**Who and why**
- A public network of technical colleges teaches students to build, wire and fly FPV freestyle quadcopters. It buys frames by yearly tender, without motors or electronics.
- Students crash. A broken arm is accepted, but it must be cheap and quick to change.

**Volume and price**
- 1,500 frames a year.
- Tender ceiling: €30 a frame, €2 a spare arm.

**Must fit**
- Four 2004 motors: M2 holes on a 12 mm circle, 7 N thrust each, five-inch (127 mm) propellers.
- Control board and video transmitter side by side, each on 20 × 20 or 25.5 × 25.5 mm M2 holes; board stacks up to 16 mm tall.
- Camera 20 mm wide and 20 mm tall, with M2 side screws and a 14 mm lens. The body reaches 8 mm behind and 5 mm ahead of the screws. Tilt 0 to 45 degrees.
- Six-cell 380 mAh battery, strap up to 20 mm wide.
- Antenna with a 3.5 mm stem, held clear of the battery.

**Mass and size**
- Ready to fly under 250 g, the legal threshold, with 192 g of equipment.
- Bare frame fits a case pocket of 220 × 190 × 45 mm.
- Propeller tips at least 5 mm from each other and from the body beside them.

**Use**
- Outdoors, 0 to 40 °C, damp grass, nose-first landings.
- Students solder on the frame: a bare wire lying on its decks or arms must not cause a short.
- One arm changed in ten minutes with hex keys, soldering aside, leaving the other arms in place.

**Maker**
- A small model-aircraft and light-drone firm with turning, laser cutting, printing, routing, milling and sheet bending. Outside suppliers do moulding, casting, stamping, composites, coating and fasteners.

---

**What 250 g leaves for the frame**

The equipment takes 192 g, so the frame may weigh barely 58 g, screws included. Full thrust is 4 × 7 = 28 N, about eleven times the craft's weight. The steady load case is 7 N upward at each motor. Crashes are harder, but the brief accepts a broken arm, so the arm should fail before the plates and screws do.

**Where the motors go**

Two 127 mm propellers with 5 mm between them need 132 mm. I set front and rear motors 133.7 mm apart, which leaves 6.7 mm.

The width follows from the tail, where the video transmitter's rear screws push the plates out to 16 mm either side of the centre line. To keep the tips 5 mm from those rounded corners, each motor must stand at least 83.4 mm off the centre line. I take 84 mm, so the motors are 168 mm apart; the tail has 5.6 mm and the camera guard 6.9 mm.

A square layout with the same 215 mm diagonal would put the motors at 76 mm each way and leave the tail almost no gap. The case has more room across than along, so the wide X suits it too.

**Separate arms or one lower plate**

A lower plate with the arms cut in one piece saves screws, but each broken arm scraps it and strips the whole build. I use four separate arms clamped between two plates. One shape serves all corners, with two arms turned over, so a college stocks one spare.

Each arm has an M3 screw 32 mm from the centre and an M2 screw 18 mm further in. At 7 N the inner screw sees 7 × 75.3 / 18 = 29 N, against about 500 N of preload at 0.2 N m. The roots end 0.1 mm from the arm across the centre line, so in a crash they butt together.

**Arm material: price and bare wires decide**

Carbon laminate is the stiff choice. It also conducts, and it costs several times as much as phenolic laminate. With a €2 spare arm and students soldering on the frame, I choose phenolic for arms and plates. Aluminium arms of the same shape, about 3.1 cm³ each, would add 4 × 3.1 × 1.4 = 17 g and break the mass limit.

The arm is 4 mm thick with a 6.4 mm beam. Its weakest section is at the outer screw hole, where 5.2 mm of width remains: 7 × 75.3 / (5.2 × 4² / 6) = 38 MPa, against roughly 120 MPa bending strength. A 5 mm arm would be stiffer, but four add about 4 g and the budget has 0.8 g left.

The price of this choice is flexibility. With a modulus of 7 GPa the motor rises about 3.6 mm at full thrust. With 20 g of motor and propeller the arm rings near 50 Hz. About 18 N on the tip breaks it.

**The camera sets the height**

Tilting to 45 degrees, the camera's lower rear corner swings on a 12.8 mm radius and its upper front corner on 11.2 mm. Together they need 24 mm. The camera plates therefore stand on the bottom plate, where arm, middle plate and standoff add up to 4 + 2 + 19 = 25 mm. On the middle plate there would be only 19 mm, less than the camera itself.

This splits the lower deck. The bottom plate runs forward to carry the camera, and the middle plate runs back to carry the video transmitter. They overlap only in the middle, round the arm roots, which saves mass. Boards get 19 mm, or 18.3 mm over the covered nut flanges.

The pivot is 13.3 mm above the bottom plate. At 45 degrees the lens would strike the top plate's notch, so the notch has a 45 degree bevel underneath.

**Holding the camera**

The two camera plates need threads in their edges, and M2 threads in the edge of a laminate would split it. They are milled from 4 mm 7075 aluminium, thinned to a 2 mm web, anodised against damp and powder coated against shorts.

Their inner faces are 21.5 mm apart. Silicone liners 0.85 mm thick take up the rest, squeezed 0.1 mm a side by a 20 mm camera. Tilt is set by hand. A 1 N push on a lens 15 mm from the pivot asks 0.015 N m. Two M2 screws at 250 N, with friction of 0.2 at a 1.4 mm radius, hold about 0.14 N m.

**Processes at 1,500 a year**

The plates and arms are routed. Punching dies for four outlines would not pay back, and the narrow ribs could crack. Routing asks for inside radii of at least 0.8 mm. The arms are chamfered on both faces, since either may be uppermost under the motor wires.

The five standoffs are turned from 5 mm 7075 bar and coated like the camera plates. Their knurl is cut 0.16 mm deep, so that fingers can still hold them when the coat has half filled it. In steel they would add over 6 g.

The antenna mount and two bumpers are injection moulded in TPU, which bends in a crash and springs back. The silicone liners and the EPDM battery pad are press moulded.

**Bought parts**

Four broaching M2 nuts in the middle plate take the inner arm screws, because 2 mm of laminate holds no useful thread. The other fasteners are button and countersunk screws, plus two shoulder screws. Each shoulder clamps the bottom plate while its head squeezes the bumper's floor by only 0.1 mm.

**Wires**

Motor wires run along the arms under tape and enter between the standoffs. The camera lead goes back under the top plate. The antenna lead passes through the mount behind the rear standoff and up its slanted tube. The battery lead can be tied at the small slots near the tail.

**Insulating the metal**

Standoffs, camera plates, press nuts and screws are metal, and anodising is no reliable insulator. Two bare leads touching the same one could short the battery and burn a student.

The standoffs and camera plates therefore carry 0.08 mm of epoxy powder over the anodising. At a cautious 10 kV/mm it holds 800 V, against 25 V from a full battery. Their edges are rounded first, because powder thins on sharp ones, and the metal under the coat is cut 0.08 mm smaller, so neither size nor mass grows. The threads, the ends clamped by the plates and the strips under the camera's screws are masked. Those strips are on the outer faces, at least 6 mm above the bottom plate and about 8 mm ahead of the middle one.

Self-adhesive silicone discs 0.3 mm thick, which hot solder doesn't melt, cover the four nut flanges and the seven screw heads on the top plate. The eleven add 0.17 cm³, or 0.2 g. Those on the nuts leave the board holes free. Those on the top plate are peeled off to open the frame, so a spare set goes in the box. The heads under the plates stay bare, as no wire lying on the decks reaches them.

**Building and mending**

The bottom plate stands on the four outer screws, which then guide the arms, the middle plate and the standoffs. The middle plate arrives with its nuts, their covers, rear standoff and antenna mount fitted. The inner screws follow, then camera plates with liners, bumpers, top plate, the covers on its screws, and pad.

An arm slides out after its two screws. A 25.5 mm board adds one of its own screws, which passes through the arm root. On the 20 mm pattern, longer board screws replace the inner arm screws.

**Check against the brief**

- **Mass:** not shown; 57.2 + 192 = 249.2 g with the insulation, but with almost no reserve. Arms 0.2 mm too thick add 4 × 3.1 × 1.4 × 0.2 / 4 = 0.9 g, so the laminate's thickness must be limited and the first finished frames must be weighed.
- **Case:** met, about 196 × 164 × 38 mm including the antenna tube, against 220 × 190 × 45 mm.
- **Propeller gaps:** met, 6.7 mm between tips and 5.6 mm to the tail. The front bumpers lie well below the propellers and are 5.1 mm away in plan.
- **Thrust:** static strength met by calculation, 38 MPa, or 76 MPa with a cautious notch factor of 2 at the hole, against 120 MPa. Fatigue isn't shown; arms must be cycled at 7 N before release. Flight behaviour with arms ringing near 50 Hz is to be tested.
- **Motors, boards, strap and antenna:** met; the arms have the 12 mm circle, both bays have both hole patterns, and stacks have 18.3 mm against 16 mm. The strap slots are over 20 mm wide for most of their depth, and the 3.5 mm antenna tube starts 47 mm behind the battery pad.
- **Camera tilt:** met on paper for a camera with one screw a side, with about 0.5 mm at the body's corners and 0.1 mm at the lens. The screws' play in the slot can use up that 0.1 mm, so the bevel must be deepened. A camera reaching 6 mm ahead of its screws would have no clearance left. One with two screws a side swings about the lower hole instead and misses the full range: to reach 45 degrees its underside may lie only 3.3 mm below the hole, and its upper front corner then needs 17.4 mm where there are 17 mm. For such cameras the hole and slot must move.
- **Bare wires:** met on plates and arms by the laminate, and on the metal within a wire's reach by calculation, 800 V against 25 V. Landings will scrape the coat off the front of the camera guard, which stands ahead of the decks. Pinholes in the coat, and its wear elsewhere in crashes, are to be tested.
- **Arm change:** the other arms stay in place; the ten minutes are to be tested.
- **0 to 40 °C:** met; TPU, the most heat-sensitive material here, serves from about −20 to 80 °C.
- **Damp grass and nose landings:** to be tested, especially swelling at the laminate's cut edges.
- **Price:** not costed. Phenolic laminate and the single arm shape serve it, but parts, moulds and assembly have yet to be priced against €30 a frame and €2 an arm.

The main weakness is the phenolic arm. It suits lessons and gentle flying, not hard freestyle, so the freestyle flying in the brief is missed. For that, the arms and plates should be cut to the same outlines in carbon laminate, about seven times as stiff, giving up price, insulation and about 4 g of mass, so the equipment would have to be lighter to stay under 250 g. Arms in glass-epoxy laminate would still insulate and be about three times as stiff, but they cost more and add about 4 × 3.1 × 0.5 = 6 g. Before release the buyer must therefore be asked: is gentle flying enough for the course, or may the arms be dearer and the equipment 6 g lighter? In the second case, tests must show that glass-epoxy arms are stiff enough for freestyle and still break before the phenolic plates. The model still has phenolic arms. A smaller weak spot is the 1.3 mm of laminate between each nut hole and the next board hole.

design.py (build123d, millimetres) builds the pieces and their assembly, and ends with product, the parts list, where each made piece names the folder of its shop programs.

FILE: design.py
"""Five-inch FPV freestyle quadcopter frame, wide X, sold without motors and electronics. The nose points to -x."""
import math

from build123d import *


# Ratings
PAYLOAD = 0.192  # kg of motors, boards, camera and battery in a 249 g build
THRUST = 7  # N from each 2004 motor on a five-inch propeller

# Stack
PLATE = 2  # the three plates
ARM = 4
STANDOFF_H = 19
BELLY = 1.65  # screw heads and bumpers under the bottom plate
Z_BOTTOM = BELLY
Z_ARM = Z_BOTTOM + PLATE
Z_MIDDLE = Z_ARM + ARM
Z_DECK = Z_MIDDLE + PLATE
Z_TOP = Z_DECK + STANDOFF_H
Z_ROOF = Z_TOP + PLATE

# Hole patterns
M2, M3 = 2, 3
M2_CORE, M3_CORE = 1.6, 2.5
M2_CLEAR, M3_CLEAR = 2.2, 3.2  # ISO 273, fine
M2_SINK, M3_SINK = 3.8, 5.8  # mouths of the 90 degree countersinks
MOTOR_SPAN = (133.7, 168)
MOTOR_CIRCLE = 12  # 2004 motor: four M2 on a 12 mm circle
SMALL_BOARD, LARGE_BOARD = 20, 25.5  # standard 20 x 20 and 25.5 x 25.5 board patterns, M2
VIDEO_X = 40  # centre of the video transmitter's bay
POST_SPAN = (40, 50)
TAIL_X = 65
CAGE_Y = 12.75
CAGE_TOP_X = -41.7
CAGE_FEET_X = (-45.3, -36.7)
NUT_FLANGE, NUT_FLANGE_H = 5, 0.4  # M2 broaching nuts on the 20 mm pattern
NUT_HOLE, NUT_PILOT, NUT_SHANK_H = 3, 2.9, 1.9  # the shank ends inside the plate
NUT_KNURL, NUT_KNURL_H = 3.02, 1.5  # its straight teeth cut their own grooves and don't spread the hole; drawn plain, at their mean size

MOTOR_R = math.hypot(*MOTOR_SPAN) / 2
ARM_ANGLE = math.degrees(math.atan2(MOTOR_SPAN[1], MOTOR_SPAN[0]))
QUADRANTS = [(1, 1), (-1, 1), (-1, -1), (1, -1)]


def pattern(span_x, span_y, centre_x=0):
    """The four corners of a rectangle on the centre line."""
    return [(centre_x + sx * span_x / 2, sy * span_y / 2) for sx, sy in QUADRANTS]


def across(corners):
    """The same corners on the other side of the centre line, in the same sense."""
    return [(x, -y, r) for x, y, r in reversed(corners)]


def ahead(corners):
    """The same corners mirrored from tail to nose, in the same sense."""
    return [(-x, y, r) for x, y, r in reversed(corners)]


def whole(half):
    """A symmetric outline from one half."""
    return half + across(half)


def pair(corners):
    return [corners, across(corners)]


def four(corners):
    return pair(corners) + pair(ahead(corners))


def on_arm(x, y):
    """A point of the frame's rear right quarter, measured along and across its arm."""
    point = Vector(x, y).rotate(Axis.Z, -ARM_ANGLE)
    return point.X, point.Y


POSTS = pattern(*POST_SPAN)
NUTS = pattern(SMALL_BOARD, SMALL_BOARD)
BOARD_HOLES = pattern(LARGE_BOARD, LARGE_BOARD)
VIDEO_HOLES = pattern(SMALL_BOARD, SMALL_BOARD, VIDEO_X) + pattern(LARGE_BOARD, LARGE_BOARD, VIDEO_X)
TAIL_POST = (TAIL_X, 0)
CAGE_TOPS = [(CAGE_TOP_X, side * CAGE_Y) for side in (-1, 1)]
CAGE_FEET = [(x, side * CAGE_Y) for x in CAGE_FEET_X for side in (-1, 1)]

# Plate outlines. A corner is (x, y, radius); halves run from tail to nose.
WINDOW_R = 0.8  # the least inside radius
TAIL_R = 4.1
SIDE_Y, WAIST_Y = 19.8, 13.1
TOP_EAR = [(24.2, 27.2, 1.2), (21.2, 29.6, 0.8), (17.6, 29.1, 4), (10.2, SIDE_Y, 2)]
LOW_EAR = [(24.2, 26.8, 0.8), (21.2, 29.1, 0.8), (16, 29.1, 3.3), (16, 25.3, 1.1), (11.7, SIDE_Y, 2)]
TAIL = [(TAIL_X + TAIL_R, TAIL_R, 4), (61.5, TAIL_R, 6), (57, 8.6, 6), (56.8, 16, 2.5), (50.8, 16, 2), (48.3, WAIST_Y, 2),
        (33, WAIST_Y, 22), (24.2, 17.2, 7)]
OPEN_END = [(18.6, 18.2, 3), (20.7, 20.9, 1.1), (24.2, 21.2, 3)]  # where a lower plate ends between two arms
NOTCH_X = -40
TOP_NOSE = [(-24.2, 15.5, 8.5), (-35, 15.5, 2), (-36.6, 16.9, 2), (-43.7, 16.9, 2), (-45.8, 14.8, 2), (-45.8, 10.7, 1.5), (NOTCH_X, 5.2, 1.5)]
LENS_BEVEL, BEVEL_RUN, BEVEL_R = 1.3, 5, 2.9  # under the notch, so that a 14 mm lens tilts up to 45 degrees
BEVEL_X = NOTCH_X + LENS_BEVEL - BEVEL_R
FORK_X = -49.8
BUMPER_TAB = [(-40.2, 14.4, 1.2), (-42.2, 15.8, 1.2), (-47.8, 15.8, 1.5), (FORK_X, 14, 1.5)]  # a bumper sits round it
BOTTOM_NOSE = [(-24.2, 15.4, 8), (-38.4, 15.4, 1.5), *BUMPER_TAB, (FORK_X, 10.8, 1.2), (-47.5, 8.5, 1.5)]
TOP_OUTLINE = whole(TAIL + TOP_EAR + ahead(TOP_EAR) + TOP_NOSE)
MIDDLE_OUTLINE = whole(TAIL + LOW_EAR + ahead(OPEN_END + LOW_EAR))
BOTTOM_OUTLINE = whole(OPEN_END + LOW_EAR + ahead(LOW_EAR) + BOTTOM_NOSE)

# Windows
CENTRE_WINDOW = whole([(6, 6, 2.5), (-6, 6, 2.5)])
SIDE_WINDOW = [(5.2, 9.7, 2), (8.6, 17, 2), (-8.6, 17, 2), (-5.2, 9.7, 2)]
INNER_SLOT = whole([(10.9, 6, 1.1), (8.5, 6, 1.1)])
OUTER_SLOT = whole([(16, 11.4, WINDOW_R), (13.3, 7.6, 1.5)])
CENTRE_BAY = [CENTRE_WINDOW, *pair(SIDE_WINDOW), INNER_SLOT, ahead(INNER_SLOT), OUTER_SLOT, ahead(OUTER_SLOT)]
SPINE = 1.8  # half the width of the rib along the centre line
MIDDLE_WINDOWS = CENTRE_BAY + [
    *pair([(18.3, SPINE, WINDOW_R), (30.4, SPINE, WINDOW_R), (18.3, 14.6, WINDOW_R)]),
    *pair([(33.4, SPINE, 1), (46.4, SPINE, 1), (49.3, 4.9, 1), (44.8, 9.8, 1), (35.1, 9.8, 1), (30.6, 4.9, 1)]),
    *pair([(49.4, SPINE, WINDOW_R), (59.6, SPINE, WINDOW_R), (54.5, 7.8, WINDOW_R)])]
BOTTOM_WINDOWS = CENTRE_BAY + [
    *pair([(-18.6, SPINE, WINDOW_R), (-18.6, 13, 1), (-22, 16, 1), (-26.2, 11.2, 1), (-21.7, SPINE, WINDOW_R)]),
    *pair([(-25.3, SPINE, WINDOW_R), (-28.9, 10.3, 1), (-33.5, 10.3, 1), (-37.1, SPINE, WINDOW_R)]),
    whole([(-40, 5.6, 1), (-43.4, 5.6, 1)])]  # under the camera
PAD_WINDOWS = [whole([(9.6, 0.6, WINDOW_R), (4.3, 5.8, 1), (-4.3, 5.8, 1), (-9.6, 0.6, WINDOW_R)]),
               *four([(13, 2.8, 1), (23, 2.8, WINDOW_R), (17.6, 8.5, 1), (7.9, 8.5, WINDOW_R)])]
STRAP_SLOT = [(13.7, 12, 1), (9.6, 17.1, 1), (-9.6, 17.1, 1), (-13.7, 12, 1)]  # for a battery strap up to 20 wide
TOP_WINDOWS = PAD_WINDOWS + [
    *pair(STRAP_SLOT),
    *four([(13.5, 18, WINDOW_R), (23.2, 8.2, WINDOW_R), (27.1, 12.1, WINDOW_R), (22.7, 15.4, 8), (20.8, 19.7, WINDOW_R), (16, 21, WINDOW_R)]),
    *pair([(-29.6, 10.2, WINDOW_R), (-31.2, 11.2, WINDOW_R), (-37.7, 11.2, WINDOW_R), (-37.7, 7.3, 1), (-34.8, 4.5, WINDOW_R)]),
    *pair([(25.8, SPINE, WINDOW_R), (37.4, SPINE, 1), (48.6, 9.9, WINDOW_R), (36, 10, 20), (31.2, 11.2, WINDOW_R), (25.8, 5, 1)]),
    *pair([(44.4, SPINE, WINDOW_R), (59.5, SPINE, WINDOW_R), (54.8, 8.1, 1), (51.2, 8.1, 1)]),
    *pair([(51, 10.8, WINDOW_R), (55.5, 10.8, WINDOW_R), (55.3, 14, WINDOW_R), (52.3, 14, WINDOW_R), (51, 12.5, WINDOW_R)])]

# Arm: x runs along it from the frame's centre
BEAM = 3.2  # half the width
ARM_CHAMFER = 0.3
ARM_HEAD = [(MOTOR_R + x, y, r) for x, y, r in [(17.1, 2.1, 2.2), (4.5, 6.5, 2.2), (1.8, 5.4, 2), (-1.8, 5.4, 2), (-4.8, 6.7, 2), (-8.2, BEAM, 5)]]
ARM_BOSS = [(35.2, BEAM, 1.5), (32, 4.5, 4), (28.8, BEAM, 1.5)]  # round the outer screw
ARM_FOOT = [(*on_arm(x, y), r) for x, y, r in [(6.3, 13.1, 3), (6.3, 0.05, 0.8), (12.8, 0.05, 0.8), (12.8, 6.6, 3), (16.7, 11.6, 3)]]  # ends 0.1 from the opposite arm, which stops it in a crash
ARM_OUTLINE = ARM_HEAD + ARM_BOSS + ARM_FOOT + [(25, -BEAM, 4)] + across(ARM_HEAD + ARM_BOSS)
GUARD_WINDOWS = pair([(MOTOR_R + x, y, WINDOW_R) for x, y in [(5.7, 0.5), (14, 0.5), (14, 2.05), (7.3, 4.4), (5.7, 2.2)]])
SHAFT_RELIEF = [(MOTOR_R + x, y, r) for x, y, r in whole([(2.4, 3.3, 2.4), (-5.7, 0.9, 1)])]
MOTOR_HOLES = pattern(MOTOR_CIRCLE / math.sqrt(2), MOTOR_CIRCLE / math.sqrt(2), MOTOR_R)
# The root is solid, so both screws clamp the full thickness. A 25.5 mm board's M2 screws pass up through the built frame,
# their heads beside the inner screws' on the bottom plate
ARM_OUTER_HOLE, ARM_INNER_HOLE, ARM_BOARD_HOLE = (on_arm(*points[0]) for points in (POSTS, NUTS, BOARD_HOLES))

# Camera plate: x as in the frame, y up from the bottom plate, z outward from its inner face
CAGE = 4
CAGE_WEB = 2
CAGE_H = Z_TOP - Z_ARM
CAGE_CHAMFER = 0.3
CAGE_INNER_Y = CAGE_Y - CAGE / 2
TOE_X, GUARD_X, GUARD_LOW, HEEL_X, NAPE_X = -49.8, -54.6, 6.6, -34.4, -39.2
FOOT_H, BROW_H = 6.2, 19.2
CAGE_OUTLINE = [(TOE_X, 0, 0.5), (HEEL_X, 0, 0.5), (HEEL_X, 5.6, 1.2), (-30.4, 10.2, 1.2), (-30.4, 12.2, 1.2), (NAPE_X, 20.8, 1.2),
                (NAPE_X, CAGE_H, 0.5), (-46.7, CAGE_H, 1), (GUARD_X, 14.2, 3), (GUARD_X, GUARD_LOW, 3)]
GUARD_SLOT = [(-45.3, 19.5, 1.1), (-47.3, 20.9, 1.1), (-52.5, 13.7, 2), (-52.5, 7.3, 2), (-48.9, 2.2, 1.1), (-47, 3.7, 1.1), (-50.1, 8.1, 1), (-50.1, 12.8, 1)]
CAGE_RECESS = [(-43.6, BROW_H, 1.5), (-48.6, 12.3, 1.5), (-48.6, 8.6, 1.5), (-47, FOOT_H, 1.5), (-42.9, FOOT_H, 1), (-42.9, -2, 1.5),
               (-39, -2, 1.5), (-39, FOOT_H, 1.2), (-34.8, FOOT_H, 1.2), (-32.6, 4.4, 1.1), (-27.4, 11.4, 1.5), (-35, BROW_H, 1.5)]
CAGE_WINDOW = [(-39.4, 18.2, 1.8), (-48.2, 13.1, 1.8), (-48.2, 7.6, 2), (-43.2, 7.6, 3), (-38.3, 11.3, 1.4), (-39.4, 13.3, 1)]
LENS_RELIEF = [(-56, 10.2, 1.1), (-51.2, 10.2, 1.1), (-51.2, 13.3, 1.1), (-45, 21.7, 1.1), (-47.4, 27.2, 1.1), (-56, 15.6, 1.1)]
LENS_RELIEF_DEPTH = 1.5
# The camera's M2 side screws bear on the aluminium web. A camera with one a side tilts from 0 to 45 degrees about the arc
# slot's upper end; one with two takes the low hole and the slot
LOW_HOLE = (-39.4, 8)
TILT_R, TILT_FROM, TILT_ARC, TILT_SLOT = 5.8, 24, 43, 2.2
CAGE_THREAD, CAGE_DRILL = 4.6, 5.2  # in the feet
BROW_THREAD, BROW_DRILL = 3.8, 4.5  # the drill's point stays clear of the recess under the brow

# Camera damper
CAMERA_W = 20  # standard 20 mm FPV camera, M2 side screws; a 19 mm one takes a 0.5 washer a side
DAMPER_SQUEEZE = 0.1  # by the camera, whose screws clamp the liner flat against the web
DAMPER = CAGE_INNER_Y - CAMERA_W / 2 + DAMPER_SQUEEZE
DAMPER_OUTLINE = [(-39.2, 20.2, 3), (-49.6, 13.8, 3), (-49.6, 5.4, 3), (-35.2, 5.4, 3), (-30.2, 11.4, 2)]
COLLAR_WALL, COLLAR_H, COLLAR_GRIP = 0.6, 1, 0.2  # it only keeps the liner in place until the camera is in

# Standoff
STANDOFF_D = 5
STANDOFF_CHAMFER, STANDOFF_MOUTH = 0.3, 3.3
STANDOFF_THREAD = 6
KNURL_COUNT, KNURL_ROWS, KNURL_STEP = 18, 15, 1.1  # diamonds round it, and staggered rows along it
KNURL_DIAMOND, KNURL_SINK = (0.7, 1.8), 0.08  # as left by the powder coat

# Battery pad
PAD = 1.5
PAD_OUTLINE = whole([(24.8, 5.2, 1.5), (18.4, 11.7, 1.5), (-18.4, 11.7, 1.5), (-24.8, 5.2, 1.5)])
TREAD_PITCH, TREAD_DEPTH, TREAD_FOOT, TREAD_TAPER = 1.4, 0.3, 1.2, 40

# Insulating cover: a self-adhesive silicone disc, drawn as pressed down over a nut's flange or a screw's head
COVER, COVER_R, COVER_PLAY = 0.3, 3.9, 0.05

# Bumper: x as in the frame, y outward from the centre line, z up from the floor
BUMPER_H, BUMPER_LOW, BUMPER_WALL_Y = 5.4, 3.5, 15.1  # heights of the side and the front wall, and where they meet
BUMPER_FRONT, BUMPER_BACK, BUMPER_IN, BUMPER_OUT = -51.8, -40.4, 9, 17.6
BUMPER_RIM = [(BUMPER_BACK, BUMPER_IN, 1), (BUMPER_BACK, 17.2, 1), (-45, BUMPER_OUT, 8), (BUMPER_FRONT, 17.2, 1.2), (BUMPER_FRONT, BUMPER_IN, 1.2)]
BUMPER_SOLE = [(-40.7, 9.2, 1), (-40.7, 15.2, 1), (-45, 17.5, 4), (-51.2, 14.6, 1.2), (-51.2, 9.2, 1.2)]
BUMPER_PLAY, BUMPER_DRAFT, BUMPER_ROUND = 0.1, 2, 0.4
# The front screw of each camera plate is a shoulder screw: its shoulder clamps the bottom plate, and its head squeezes the bumper's floor
SHOULDER_D, SHOULDER_H, WAFER_D, WAFER_H = 3, 0.8, 5, 0.8
BUMPER_SQUEEZE = 0.1
BUMPER_FLOOR, BUMPER_HOLE, BUMPER_SEAT = SHOULDER_H + BUMPER_SQUEEZE, SHOULDER_D + 0.1, WAFER_D + 0.3

# Antenna mount: origin on the rear standoff's axis, at the collar's underside
MOUNT_H = 6.8  # up to the top plate
MOUNT_BORE, MOUNT_MOUTH = STANDOFF_D - 0.15, 5.8  # the soft collar stretches over the knurl under a thumb
MOUNT_OUTLINE = whole([(9, 3.7, 2), (6, 4.1, 3), (3.6, 5.3, 4), (-0.8, 5.2, 3), (-4.2, 2.8, 3)])
CHEEK_Y, CHEEK_H, CHEEK_SLOPE = 5.6, 5, 1.6
CHEEK_OUTLINE = whole([(5.8, 3.6, 0), (4.2, CHEEK_Y, 1.5), (-1.8, CHEEK_Y, 0.8), (-2.8, 3, 0)])
LIP_FROM, LIP_PLAY = 0.6, 0.15
NECK = whole([(12.6, 3.2, 0), (5.6, 3.7, 0)])
TUBE_ANGLE, TUBE_L = 43, 15.8
TUBE_FOOT = (6.6, 3.2)  # x and z where the tube's axis starts
TUBE_PLANE = Plane((TUBE_FOOT[0], 0, TUBE_FOOT[1]), x_dir=Vector(1, 0, 0).rotate(Axis.Y, -TUBE_ANGLE), z_dir=(0, -1, 0))
TUBE_PROFILE = [(0, 0, 0), (0, 3.3, 0), (3, 3.6, 0), (9, 3.6, 1.5), (10.2, 2.9, 0.8), (10.8, 2.9, 0.8), (11.7, 3.6, 1.2), (12.7, 3.6, 1.2),
                (13.6, 2.9, 0.8), (14.2, 2.9, 0.8), (15, 3.4, 0.8), (TUBE_L, 3.4, 0.3), (TUBE_L, 0, 0)]  # two grooves for the cable ties that squeeze it onto the antenna
TUBE_MOUTH = Plane(TUBE_PLANE.from_local_coords((TUBE_L, 0)), z_dir=TUBE_PLANE.x_dir)
ANTENNA_BORE, ANTENNA_DEPTH = 3.5, 16.5
COAX_X, COAX_BORE, COAX_DEPTH = 5.7, 3, 4  # the lead turns down behind the standoff


def outline(corners):
    """A face through corners (x, y, radius)."""
    with BuildSketch() as sketch:
        Polygon(*[c[:2] for c in corners], align=None)
        for x, y, radius in corners:
            if radius:
                fillet(sketch.vertices().sort_by_distance((x, y, 0))[0], radius)
    face = sketch.face()
    return face if face.normal_at().Z > 0 else -face


def outlines(shapes):
    return [outline(corners) for corners in shapes]


def tilt_slot():
    with BuildSketch() as sketch:
        SlotArc(CenterArc(LOW_HOLE, TILT_R, TILT_FROM, TILT_ARC, mode=Mode.PRIVATE), TILT_SLOT)
    return sketch.face()


def make_arm():
    with BuildPart() as arm:
        extrude(outline(ARM_OUTLINE), ARM)
        chamfer(arm.faces().filter_by(Plane.XY).edges(), ARM_CHAMFER)
        extrude(outlines(GUARD_WINDOWS + [SHAFT_RELIEF]), ARM, mode=Mode.SUBTRACT)
        with Locations(*MOTOR_HOLES, ARM_INNER_HOLE, ARM_BOARD_HOLE):
            Hole(M2_CLEAR / 2)
        with Locations(ARM_OUTER_HOLE):
            Hole(M3_CLEAR / 2)
    return arm.part


def make_bottom_plate():
    with BuildPart() as plate:
        extrude(outline(BOTTOM_OUTLINE), PLATE)
        extrude(outlines(BOTTOM_WINDOWS), PLATE, mode=Mode.SUBTRACT)
        with Locations(*POSTS):
            Hole(M3_CLEAR / 2)
        with Locations(*NUTS, *BOARD_HOLES, *CAGE_FEET):
            Hole(M2_CLEAR / 2)
    return plate.part


def make_middle_plate():
    with BuildPart() as plate:
        extrude(outline(MIDDLE_OUTLINE), PLATE)
        extrude(outlines(MIDDLE_WINDOWS), PLATE, mode=Mode.SUBTRACT)
        with Locations(*POSTS, TAIL_POST):
            Hole(M3_CLEAR / 2)
        with Locations(*NUTS):
            Hole(NUT_HOLE / 2)
        with Locations(*BOARD_HOLES, *VIDEO_HOLES):
            Hole(M2_CLEAR / 2)
    return plate.part


def make_top_plate():
    with BuildPart() as plate:
        extrude(outline(TOP_OUTLINE), PLATE)
        extrude(outlines(TOP_WINDOWS), PLATE, mode=Mode.SUBTRACT)
        with Locations(*[(x, y, PLATE) for x, y in POSTS + [TAIL_POST]]):
            CounterSinkHole(M3_CLEAR / 2, M3_SINK / 2, counter_sink_angle=90)
        with Locations(*[(x, y, PLATE) for x, y in CAGE_TOPS]):
            CounterSinkHole(M2_CLEAR / 2, M2_SINK / 2, counter_sink_angle=90)
        with BuildSketch():
            with Locations((BEVEL_X, 0)):
                SlotCenterToCenter(BEVEL_RUN, 2 * BEVEL_R, rotation=90)
        extrude(amount=PLATE, taper=45, mode=Mode.SUBTRACT)
    return plate.part


def make_left_camera_plate():
    with BuildPart() as plate:
        extrude(outline(CAGE_OUTLINE), CAGE)
        extrude(outline(CAGE_RECESS).moved(Pos(Z=CAGE_WEB)), CAGE, mode=Mode.SUBTRACT)
        extrude(outline(LENS_RELIEF), LENS_RELIEF_DEPTH, mode=Mode.SUBTRACT)
        extrude(outlines([GUARD_SLOT, CAGE_WINDOW]), CAGE, mode=Mode.SUBTRACT)
        chamfer(plate.faces().group_by(Axis.Z)[-1].edges(), CAGE_CHAMFER)
        extrude(tilt_slot(), CAGE, both=True, mode=Mode.SUBTRACT)
        with Locations(LOW_HOLE):
            Hole(M2_CLEAR / 2)
        # M2 threads in the brow and both feet
        with Locations(Plane((CAGE_TOP_X, CAGE_H, CAGE / 2), z_dir=(0, 1, 0))):
            Hole(M2 / 2, BROW_THREAD)
            Hole(M2_CORE / 2, BROW_DRILL)
        with Locations(*[Plane((x, 0, CAGE / 2), z_dir=(0, -1, 0)) for x in CAGE_FEET_X]):
            Hole(M2 / 2, CAGE_THREAD)
            Hole(M2_CORE / 2, CAGE_DRILL)
    return plate.part


def make_right_camera_plate():
    with BuildPart() as plate:
        add(mirror(make_left_camera_plate(), Plane.XY, mode=Mode.PRIVATE))
    return plate.part


def make_left_damper():
    window = outline(CAGE_WINDOW).outer_wire()
    collar = Face(window.offset_2d(COLLAR_GRIP))
    opening = Face(window.offset_2d(-COLLAR_WALL))
    with BuildPart() as damper:
        extrude(outline(DAMPER_OUTLINE), -DAMPER)
        extrude(collar, COLLAR_H, dir=(0, 0, 1))
        extrude([opening, tilt_slot()], CAGE, both=True, mode=Mode.SUBTRACT)
        with Locations(LOW_HOLE):
            Hole(M2_CLEAR / 2)
    return damper.part


def make_right_damper():
    with BuildPart() as damper:
        add(mirror(make_left_damper(), Plane.XY, mode=Mode.PRIVATE))
    return damper.part


def make_standoff():
    # Diamond knurl between the end chamfers, M3 at both ends
    width, length = KNURL_DIAMOND
    with BuildPart() as diamond:
        with BuildSketch(Plane.YZ.offset(-KNURL_SINK)):
            Polygon((width / 2, 0), (0, length / 2), (-width / 2, 0), (0, -length / 2), align=None)
        extrude(amount=2 * KNURL_SINK)
    rows = [Location((0, 0, STANDOFF_H / 2 + (k - KNURL_ROWS // 2) * KNURL_STEP), (0, 0, k * 180 / KNURL_COUNT)) for k in range(KNURL_ROWS)]
    with BuildPart() as post:
        Cylinder(STANDOFF_D / 2, STANDOFF_H, align=(Align.CENTER, Align.CENTER, Align.MIN))
        chamfer(post.edges().filter_by(GeomType.CIRCLE), STANDOFF_CHAMFER)
        Hole(M3_CORE / 2)
        with Locations(Plane.XY.offset(STANDOFF_H), -Plane.XY):
            CounterSinkHole(M3 / 2, STANDOFF_MOUTH / 2, STANDOFF_THREAD, counter_sink_angle=90)
        with Locations(*rows), PolarLocations(STANDOFF_D / 2, KNURL_COUNT):
            add(diamond.part, mode=Mode.SUBTRACT)
    return post.part


def make_battery_pad():
    land = outline(PAD_OUTLINE).cut(*outlines(PAD_WINDOWS)).face()
    with BuildPart() as stud:
        with BuildSketch(Plane.XY.offset(PAD - TREAD_DEPTH)):
            Rectangle(TREAD_FOOT, TREAD_FOOT, rotation=45)
        extrude(amount=TREAD_DEPTH, taper=TREAD_TAPER)
    step, reach = TREAD_PITCH / math.sqrt(2), TREAD_FOOT / math.sqrt(2)
    columns, rows = (int(size / step / 2) for size in tuple(land.bounding_box().size)[:2])
    grid = [(i * step, j * step) for i in range(-columns, columns + 1) for j in range(-rows, rows + 1) if (i + j) % 2]
    rims = Compound(land.wires())
    studs = [point for point in grid if land.is_inside(point) and rims.distance_to(point) > reach * 0.75]
    with BuildPart() as pad:
        extrude(land, PAD - TREAD_DEPTH)
        with Locations(*studs):
            add(stud.part)
        extrude(land, PAD, mode=Mode.INTERSECT)
    return pad.part


def make_right_bumper():
    with BuildPart() as bumper:
        loft([outline(BUMPER_SOLE), outline(BUMPER_RIM).moved(Pos(Z=BELLY))], ruled=True)
        extrude(outline(BUMPER_RIM).moved(Pos(Z=BELLY)), BUMPER_H - BELLY, taper=BUMPER_DRAFT)
        fillet(bumper.faces().sort_by(Axis.Z)[-1].edges(), BUMPER_ROUND)
        # Seat for the plate's tab, whose edges keep the bumper from turning
        with BuildSketch(Plane.XY.offset(BELLY)):
            Polygon((0, 0), (0, BUMPER_TAB[1][1]), *[corner[:2] for corner in BUMPER_TAB[2:]], (FORK_X, 0), align=None)
            offset(amount=BUMPER_PLAY, kind=Kind.INTERSECTION)
        extrude(amount=BUMPER_H, taper=-BUMPER_DRAFT, mode=Mode.SUBTRACT)
        # The front wall ends under the guard's toe
        with BuildSketch(Plane.XY.offset(BUMPER_LOW)):
            Rectangle(2 * -GUARD_X, 2 * BUMPER_WALL_Y)
        extrude(amount=BUMPER_H, taper=-BUMPER_DRAFT, mode=Mode.SUBTRACT)
        with Locations(Plane((CAGE_FEET_X[0], CAGE_Y, 0), z_dir=(0, 0, -1))):
            CounterBoreHole(BUMPER_HOLE / 2, BUMPER_SEAT / 2, BELLY - BUMPER_FLOOR, BELLY)
    return bumper.part


def make_left_bumper():
    with BuildPart() as bumper:
        add(mirror(make_right_bumper(), Plane.XZ, mode=Mode.PRIVATE))
    return bumper.part


def mount_moulding():
    with BuildPart() as cheeks:
        with BuildSketch(Plane.YZ):
            cheek = [(CHEEK_Y, 0), (CHEEK_Y, CHEEK_H), (CHEEK_Y - CHEEK_SLOPE, CHEEK_H + CHEEK_SLOPE)]
            Polygon(*cheek, *[(-y, z) for y, z in reversed(cheek)], align=None)
        extrude(amount=MOUNT_H, both=True)
        extrude(outline(CHEEK_OUTLINE), MOUNT_H, mode=Mode.INTERSECT)
    with BuildPart() as mount:
        # Collar with two flat cheeks
        extrude(outline(MOUNT_OUTLINE), MOUNT_H + PLATE)
        add(cheeks.part)
        # Seat for the top plate's tail, with a lip round it
        with BuildSketch(Plane.XY.offset(MOUNT_H)):
            Circle(TAIL_R + LIP_PLAY)
            with Locations((LIP_FROM, 0)):
                Rectangle(4 * TAIL_R, 4 * TAIL_R, align=(Align.MAX, Align.CENTER))
        extrude(amount=PLATE, mode=Mode.SUBTRACT)
        # Neck from the collar to the tube's upper side
        neck = extrude(outline(NECK), MOUNT_H + PLATE, mode=Mode.PRIVATE)
        add(neck.split(Plane(TUBE_PLANE.origin, z_dir=TUBE_PLANE.y_dir)))
        # Antenna tube
        revolve(TUBE_PLANE * outline(TUBE_PROFILE), Axis(TUBE_PLANE.origin, TUBE_PLANE.x_dir))
        # Ways for the antenna's lead and the standoff
        with Locations((COAX_X, 0)):
            Cylinder(COAX_BORE / 2, COAX_DEPTH, align=(Align.CENTER, Align.CENTER, Align.MIN), mode=Mode.SUBTRACT)
        with Locations(-Plane.XY):
            CounterSinkHole(MOUNT_BORE / 2, MOUNT_MOUTH / 2, counter_sink_angle=90)
    return mount.part


def make_antenna_mount():
    moulding = mount_moulding()
    with BuildPart() as mount:
        add(moulding)
        with Locations(TUBE_MOUTH):
            Hole(ANTENNA_BORE / 2, ANTENNA_DEPTH)
    return mount.part


def make_press_nut():
    with BuildPart() as nut:
        Cylinder(NUT_FLANGE / 2, NUT_FLANGE_H, align=(Align.CENTER, Align.CENTER, Align.MIN))
        Cylinder(NUT_KNURL / 2, NUT_KNURL_H, align=(Align.CENTER, Align.CENTER, Align.MAX))
        Cylinder(NUT_PILOT / 2, NUT_SHANK_H, align=(Align.CENTER, Align.CENTER, Align.MAX))
        Hole(M2 / 2)
    return nut.part


def make_cover(d, height):
    on_plate = (Align.CENTER, Align.CENTER, Align.MIN)
    with BuildPart() as cover:
        Cylinder(COVER_R, COVER, align=on_plate)
        Cylinder(d / 2 + COVER_PLAY + COVER, height + COVER, align=on_plate)
        Cylinder(d / 2 + COVER_PLAY, height, align=on_plate, mode=Mode.SUBTRACT)
    return cover.part


def make_nut_cover():
    disc = make_cover(NUT_FLANGE, NUT_FLANGE_H)
    step = (LARGE_BOARD - SMALL_BOARD) / 2
    with BuildPart() as cover:
        add(disc)
        # Ways for the screws of either board
        with Locations((0, 0), (step, step)):
            Hole(M2_CLEAR / 2)
    return cover.part


# Screws by thread: head diameter, head height, key, socket depth
BUTTON = {M2: (3.5, 1.3, 1.3, 0.8), M3: (5.7, BELLY, 2, 1.1)}
SUNK = {M2: (4, 1.2, 1.3, 0.8), M3: (6, 1.7, 2, 1.2)}
SUNK_RIM = 0.2
Z_HEADS = Z_ROOF + SUNK_RIM + (SUNK[M3][0] - M3_SINK) / 2
TIP = 0.12  # chamfer of a screw's tip, in diameters


def make_button_screw(d, length):
    head, height, key, socket = BUTTON[d]
    with BuildPart() as screw:
        with BuildSketch(Plane.XZ):
            with BuildLine():
                Polyline((0.2 * head, height), (0, height), (0, -length), (d / 2 - TIP * d, -length), (d / 2, TIP * d - length), (d / 2, 0), (head / 2, 0), (head / 2, 0.15 * height))
                RadiusArc((head / 2, 0.15 * height), (0.2 * head, height), -0.6 * head)
            make_face()
        revolve(axis=Axis.Z)
        with BuildSketch(Plane.XY.offset(height)):
            RegularPolygon(key / 2, 6, major_radius=False)
        extrude(amount=-socket, mode=Mode.SUBTRACT)
    return screw.part


def make_shoulder_screw(d, length):
    _, _, key, socket = BUTTON[d]
    with BuildPart() as screw:
        with BuildSketch(Plane.XZ):
            Polygon((0, SHOULDER_H + WAFER_H), (0, -length), (d / 2 - TIP * d, -length), (d / 2, TIP * d - length), (d / 2, 0), (SHOULDER_D / 2, 0),
                    (SHOULDER_D / 2, SHOULDER_H), (WAFER_D / 2, SHOULDER_H), (WAFER_D / 2, SHOULDER_H + WAFER_H), align=None)
        revolve(axis=Axis.Z)
        with BuildSketch(Plane.XY.offset(SHOULDER_H + WAFER_H)):
            RegularPolygon(key / 2, 6, major_radius=False)
        extrude(amount=-socket, mode=Mode.SUBTRACT)
    return screw.part


def make_sunk_screw(d, length):
    head, height, key, socket = SUNK[d]
    with BuildPart() as screw:
        with BuildSketch(Plane.XZ):
            Polygon((0, 0), (0, -length), (d / 2 - TIP * d, -length), (d / 2, TIP * d - length), (d / 2, -height), (head / 2, -SUNK_RIM), (head / 2, 0), align=None)
        revolve(axis=Axis.Z)
        with BuildSketch():
            RegularPolygon(key / 2, 6, major_radius=False)
        extrude(amount=-socket, mode=Mode.SUBTRACT)
    return screw.part


def from_below(point, z):
    return Location((*point, z), (180, 0, 0))


if __name__ == "__main__":
    arm, standoff, nut = make_arm(), make_standoff(), make_press_nut()
    nut_cover, head_cover = make_nut_cover(), make_cover(SUNK[M3][0], Z_HEADS - Z_ROOF)
    outer_screw, tail_screw = (make_button_screw(M3, length) for length in (12, 6))
    inner_screw, foot_screw = (make_button_screw(M2, length) for length in (8, 6))
    bumper_screw, top_screw, brow_screw = make_shoulder_screw(M2, 6), make_sunk_screw(M3, 6), make_sunk_screw(M2, 5)
    left_cage, right_cage = (Location((0, side * CAGE_INNER_Y, Z_ARM), (90, 0, 0)) for side in (-1, 1))
    turned_over = Location((0, 0, ARM), (180, 0, 0))
    assembly = Compound(children=[
        Location((0, 0, Z_BOTTOM)) * make_bottom_plate(),  # Bottom plate-1
        Location((0, 0, Z_ARM), (0, 0, ARM_ANGLE)) * arm,  # Arm-1
        Location((0, 0, Z_ARM), (0, 0, 180 - ARM_ANGLE)) * turned_over * arm,  # Arm-2
        Location((0, 0, Z_ARM), (0, 0, 180 + ARM_ANGLE)) * arm,  # Arm-3
        Location((0, 0, Z_ARM), (0, 0, -ARM_ANGLE)) * turned_over * arm,  # Arm-4
        Location((0, 0, Z_MIDDLE)) * make_middle_plate(),  # Middle plate-1
        *[Location((*point, Z_DECK)) * nut for point in NUTS],  # Press nut
        *[Location((*point, Z_DECK), (0, 0, 90 * k)) * nut_cover for k, point in enumerate(NUTS)],  # Nut cover
        *[from_below(point, Z_BOTTOM) * inner_screw for point in NUTS],  # Inner arm screw
        *[Location((*point, Z_DECK)) * standoff for point in POSTS + [TAIL_POST]],  # Standoff
        *[from_below(point, Z_BOTTOM) * outer_screw for point in POSTS],  # Outer arm screw
        from_below(TAIL_POST, Z_MIDDLE) * tail_screw,  # Tail screw-1
        Location((*TAIL_POST, Z_TOP - MOUNT_H)) * make_antenna_mount(),  # Antenna mount-1
        left_cage * make_left_camera_plate(),  # Left camera plate-1
        right_cage * make_right_camera_plate(),  # Right camera plate-1
        left_cage * make_left_damper(),  # Left damper-1
        right_cage * make_right_damper(),  # Right damper-1
        Location((0, 0, 0)) * make_left_bumper(),  # Left bumper-1
        Location((0, 0, 0)) * make_right_bumper(),  # Right bumper-1
        *[from_below(point, Z_BOTTOM) * bumper_screw for point in CAGE_FEET[:2]],  # Bumper screw
        *[from_below(point, Z_BOTTOM) * foot_screw for point in CAGE_FEET[2:]],  # Foot screw
        Location((0, 0, Z_TOP)) * make_top_plate(),  # Top plate-1
        *[Location((*point, Z_HEADS)) * top_screw for point in POSTS + [TAIL_POST]],  # Top screw
        *[Location((*point, Z_HEADS)) * brow_screw for point in CAGE_TOPS],  # Brow screw
        *[Location((*point, Z_ROOF)) * head_cover for point in POSTS + [TAIL_POST] + CAGE_TOPS],  # Head cover
        Location((0, 0, Z_ROOF)) * make_battery_pad(),  # Battery pad-1
    ])

    bright = "#a9a39a nickel steel"

    def copies(name, *numbers):
        return [f"{name}-{n}" for n in numbers]

    def thread(male, d, start, end):
        return {"male": male, "d": d, "pitch": {M2: 0.4, M3: 0.5}[d], "from": start, "to": end}

    def screw(name, d, length, start=0):
        return {"bought": name, "material": "alloy steel 42CrMo4", "finish": bright, "threads": [thread(True, d, [0, 0, -start], [0, 0, -length])]}

    def cage_threads(side):
        z = side * CAGE / 2
        return [thread(False, M2, [CAGE_TOP_X, CAGE_H, z], [CAGE_TOP_X, CAGE_H - BROW_THREAD, z])] + [thread(False, M2, [x, 0, z], [x, CAGE_THREAD, z]) for x in CAGE_FEET_X]

    carbon = {"material": "phenolic laminate", "finish": "#454545 plastic"}
    coated = {"material": "aluminium 7075-T6", "finish": "#3c3c3c plastic"}  # 0.08 of epoxy powder over anodising, within the drawn sizes
    tpu = {"material": "TPU", "finish": "#333333 plastic"}
    silicone = {"material": "silicone", "finish": "black rubber"}
    UP, DOWN = [0, 0, 1], [0, 0, -1]
    product = {
        "name": "Five-inch sub-250 g FPV freestyle quadcopter frame",
        "yearly": 1500,
        "part_of": "FPV quadcopter",
        "pieces": {
            "Bottom plate": {"folder": "bottom_plate", **carbon},
            "Middle plate": {"folder": "middle_plate", **carbon},
            "Top plate": {"folder": "top_plate", **carbon},
            "Arm": {"folder": "arm", **carbon},
            "Left camera plate": {"folder": "left_camera_plate", **coated, "threads": cage_threads(1)},
            "Right camera plate": {"folder": "right_camera_plate", **coated, "threads": cage_threads(-1)},
            "Standoff": {"folder": "standoff", **coated, "threads": [thread(False, M3, [0, 0, 0], [0, 0, STANDOFF_THREAD]), thread(False, M3, [0, 0, STANDOFF_H], [0, 0, STANDOFF_H - STANDOFF_THREAD])]},
            "Antenna mount": {"folder": "antenna_mount", **tpu},
            "Left bumper": {"folder": "left_bumper", **tpu},
            "Right bumper": {"folder": "right_bumper", **tpu},
            "Left damper": {"folder": "left_damper", **silicone},
            "Right damper": {"folder": "right_damper", **silicone},
            "Battery pad": {"folder": "battery_pad", "material": "rubber EPDM", "finish": "#4a4a4a rubber"},
            "Nut cover": {"bought": "self-adhesive silicone disc 7.8 x 0.3, with a 2.2 mm hole and a notch for board screws", **silicone},
            "Head cover": {"bought": "self-adhesive silicone disc 7.8 x 0.3", **silicone},
            "Press nut": {"bought": "flanged broaching press-in nut M2, straight knurl, for a 3 mm hole, 2.3 long", "material": "free-cutting steel 11SMnPb30", "finish": "blackened steel", "threads": [thread(False, M2, [0, 0, NUT_FLANGE_H], [0, 0, -NUT_SHANK_H])]},
            # These two are class 12.9 with a thread-locking patch too
            "Outer arm screw": {"bought": "ISO7380 M3x12", "finish": bright},
            "Tail screw": {"bought": "ISO7380 M3x6", "finish": bright},
            "Inner arm screw": screw("button head socket screw M2x8, class 12.9, with thread-locking patch", M2, 8),
            "Foot screw": screw("button head socket screw M2x6, class 12.9, with thread-locking patch", M2, 6),
            "Bumper screw": screw("wafer head shoulder screw M2x6, shoulder 3 x 0.8, with thread-locking patch", M2, 6),
            "Top screw": screw("DIN 7991 countersunk socket screw M3x6, class 12.9, with thread-locking patch", M3, 6, SUNK[M3][1]),
            "Brow screw": screw("DIN 7991 countersunk socket screw M2x5, class 12.9, with thread-locking patch", M2, 5, SUNK[M2][1]),
        },
        "bodies": {"frame": ["Bottom plate-1"]},
        "joins": [
            *[[name, "Middle plate-1", "press"] for name in copies("Press nut", 1, 2, 3, 4)],
            ["Antenna mount-1", "Standoff-5", "press"],
            ["Left damper-1", "Left camera plate-1", "press"],
            ["Right damper-1", "Right camera plate-1", "press"],
            ["Battery pad-1", "Top plate-1", "glue"],  # by its self-adhesive back
            *[[name, "Middle plate-1", "glue"] for name in copies("Nut cover", 1, 2, 3, 4)],
            *[[name, "Top plate-1", "glue"] for name in copies("Head cover", 1, 2, 3, 4, 5, 6, 7)],
        ],
        # The frame has no joint or drive of its own: the four rotors and the tilting camera are the buyer's parts.
        "joints": [],
        # Tighten M3 to 0.5 N m, M2 to 0.2 N m, and the bumper screws and the camera's own to 0.1 N m. A 20 x 20 stack of boards takes longer screws in place of the four inner ones.
        # The outer screws go in first and stand on their heads as pilots for arms, deck and standoffs; they are tightened after the inner ones.
        # One hand holds a standoff by its knurl, or a camera plate by its flat faces, while the other drives the screw.
        "order": [
            {"put": ["Bottom plate-1"]},
            {"put": copies("Outer arm screw", 1, 2, 3, 4), "from": DOWN, "travel": 20},
            *[{"put": [name], "from": UP, "travel": 20} for name in copies("Arm", 1, 2, 3, 4)],
            {"group": "deck", "steps": [
                {"put": ["Middle plate-1"]},
                {"put": copies("Press nut", 1, 2, 3, 4), "from": UP, "travel": 10},
                {"put": copies("Nut cover", 1, 2, 3, 4), "from": UP, "travel": 10},
                {"put": ["Tail screw-1"], "from": DOWN, "travel": 10},
                {"put": ["Standoff-5"], "from": UP, "travel": 20},
                {"put": ["Antenna mount-1"], "from": UP, "travel": 20}]},
            {"put": ["@deck"], "from": UP, "travel": 20},
            {"put": copies("Standoff", 1, 2, 3, 4), "from": UP, "travel": 20},
            {"put": copies("Inner arm screw", 1, 2, 3, 4), "from": DOWN, "travel": 15},
            {"group": "left cage", "steps": [{"put": ["Left camera plate-1"]}, {"put": ["Left damper-1"], "from": [0, 1, 0], "travel": 10}]},
            {"put": ["@left cage"], "from": UP, "travel": 35},
            {"put": ["Foot screw-1"], "from": DOWN, "travel": 15},
            {"group": "right cage", "steps": [{"put": ["Right camera plate-1"]}, {"put": ["Right damper-1"], "from": [0, -1, 0], "travel": 10}]},
            {"put": ["@right cage"], "from": UP, "travel": 35},
            {"put": ["Foot screw-2"], "from": DOWN, "travel": 15},
            {"put": ["Left bumper-1"], "from": DOWN, "travel": 10},
            {"put": ["Bumper screw-1"], "from": DOWN, "travel": 15},
            {"put": ["Right bumper-1"], "from": DOWN, "travel": 10},
            {"put": ["Bumper screw-2"], "from": DOWN, "travel": 15},
            {"put": ["Top plate-1"], "from": UP, "travel": 20},
            {"put": copies("Top screw", 1, 2, 3, 4, 5) + copies("Brow screw", 1, 2), "from": UP, "travel": 15},
            {"put": copies("Head cover", 1, 2, 3, 4, 5, 6, 7), "from": UP, "travel": 15},
            {"put": ["Battery pad-1"], "from": UP, "travel": 15},
        ],
        "tools": [{"on": "Top plate-1", "at": [0, 0, Z_ROOF + PAD], "payload_kg": PAYLOAD}],  # only the battery rides here; the rest is on the arms and in the bays
        "carries": [{"on": ["Battery pad-1"], "newtons": 4 * THRUST}],  # the whole craft's inertia at full thrust, of which the battery is a quarter
        "spec": {
            "grams": 57.2,
            "mates": [["Arm-1", f"PCD {MOTOR_CIRCLE}"], ["Middle plate-1", f"holes {SMALL_BOARD}"], ["Middle plate-1", f"holes {LARGE_BOARD}"]],
            "loads": [{"on": f"Arm-{n}", "newtons": THRUST, "way": UP, "at": [*motor, Z_MIDDLE]} for n, motor in enumerate(pattern(*MOTOR_SPAN), 1)],
        },
    }
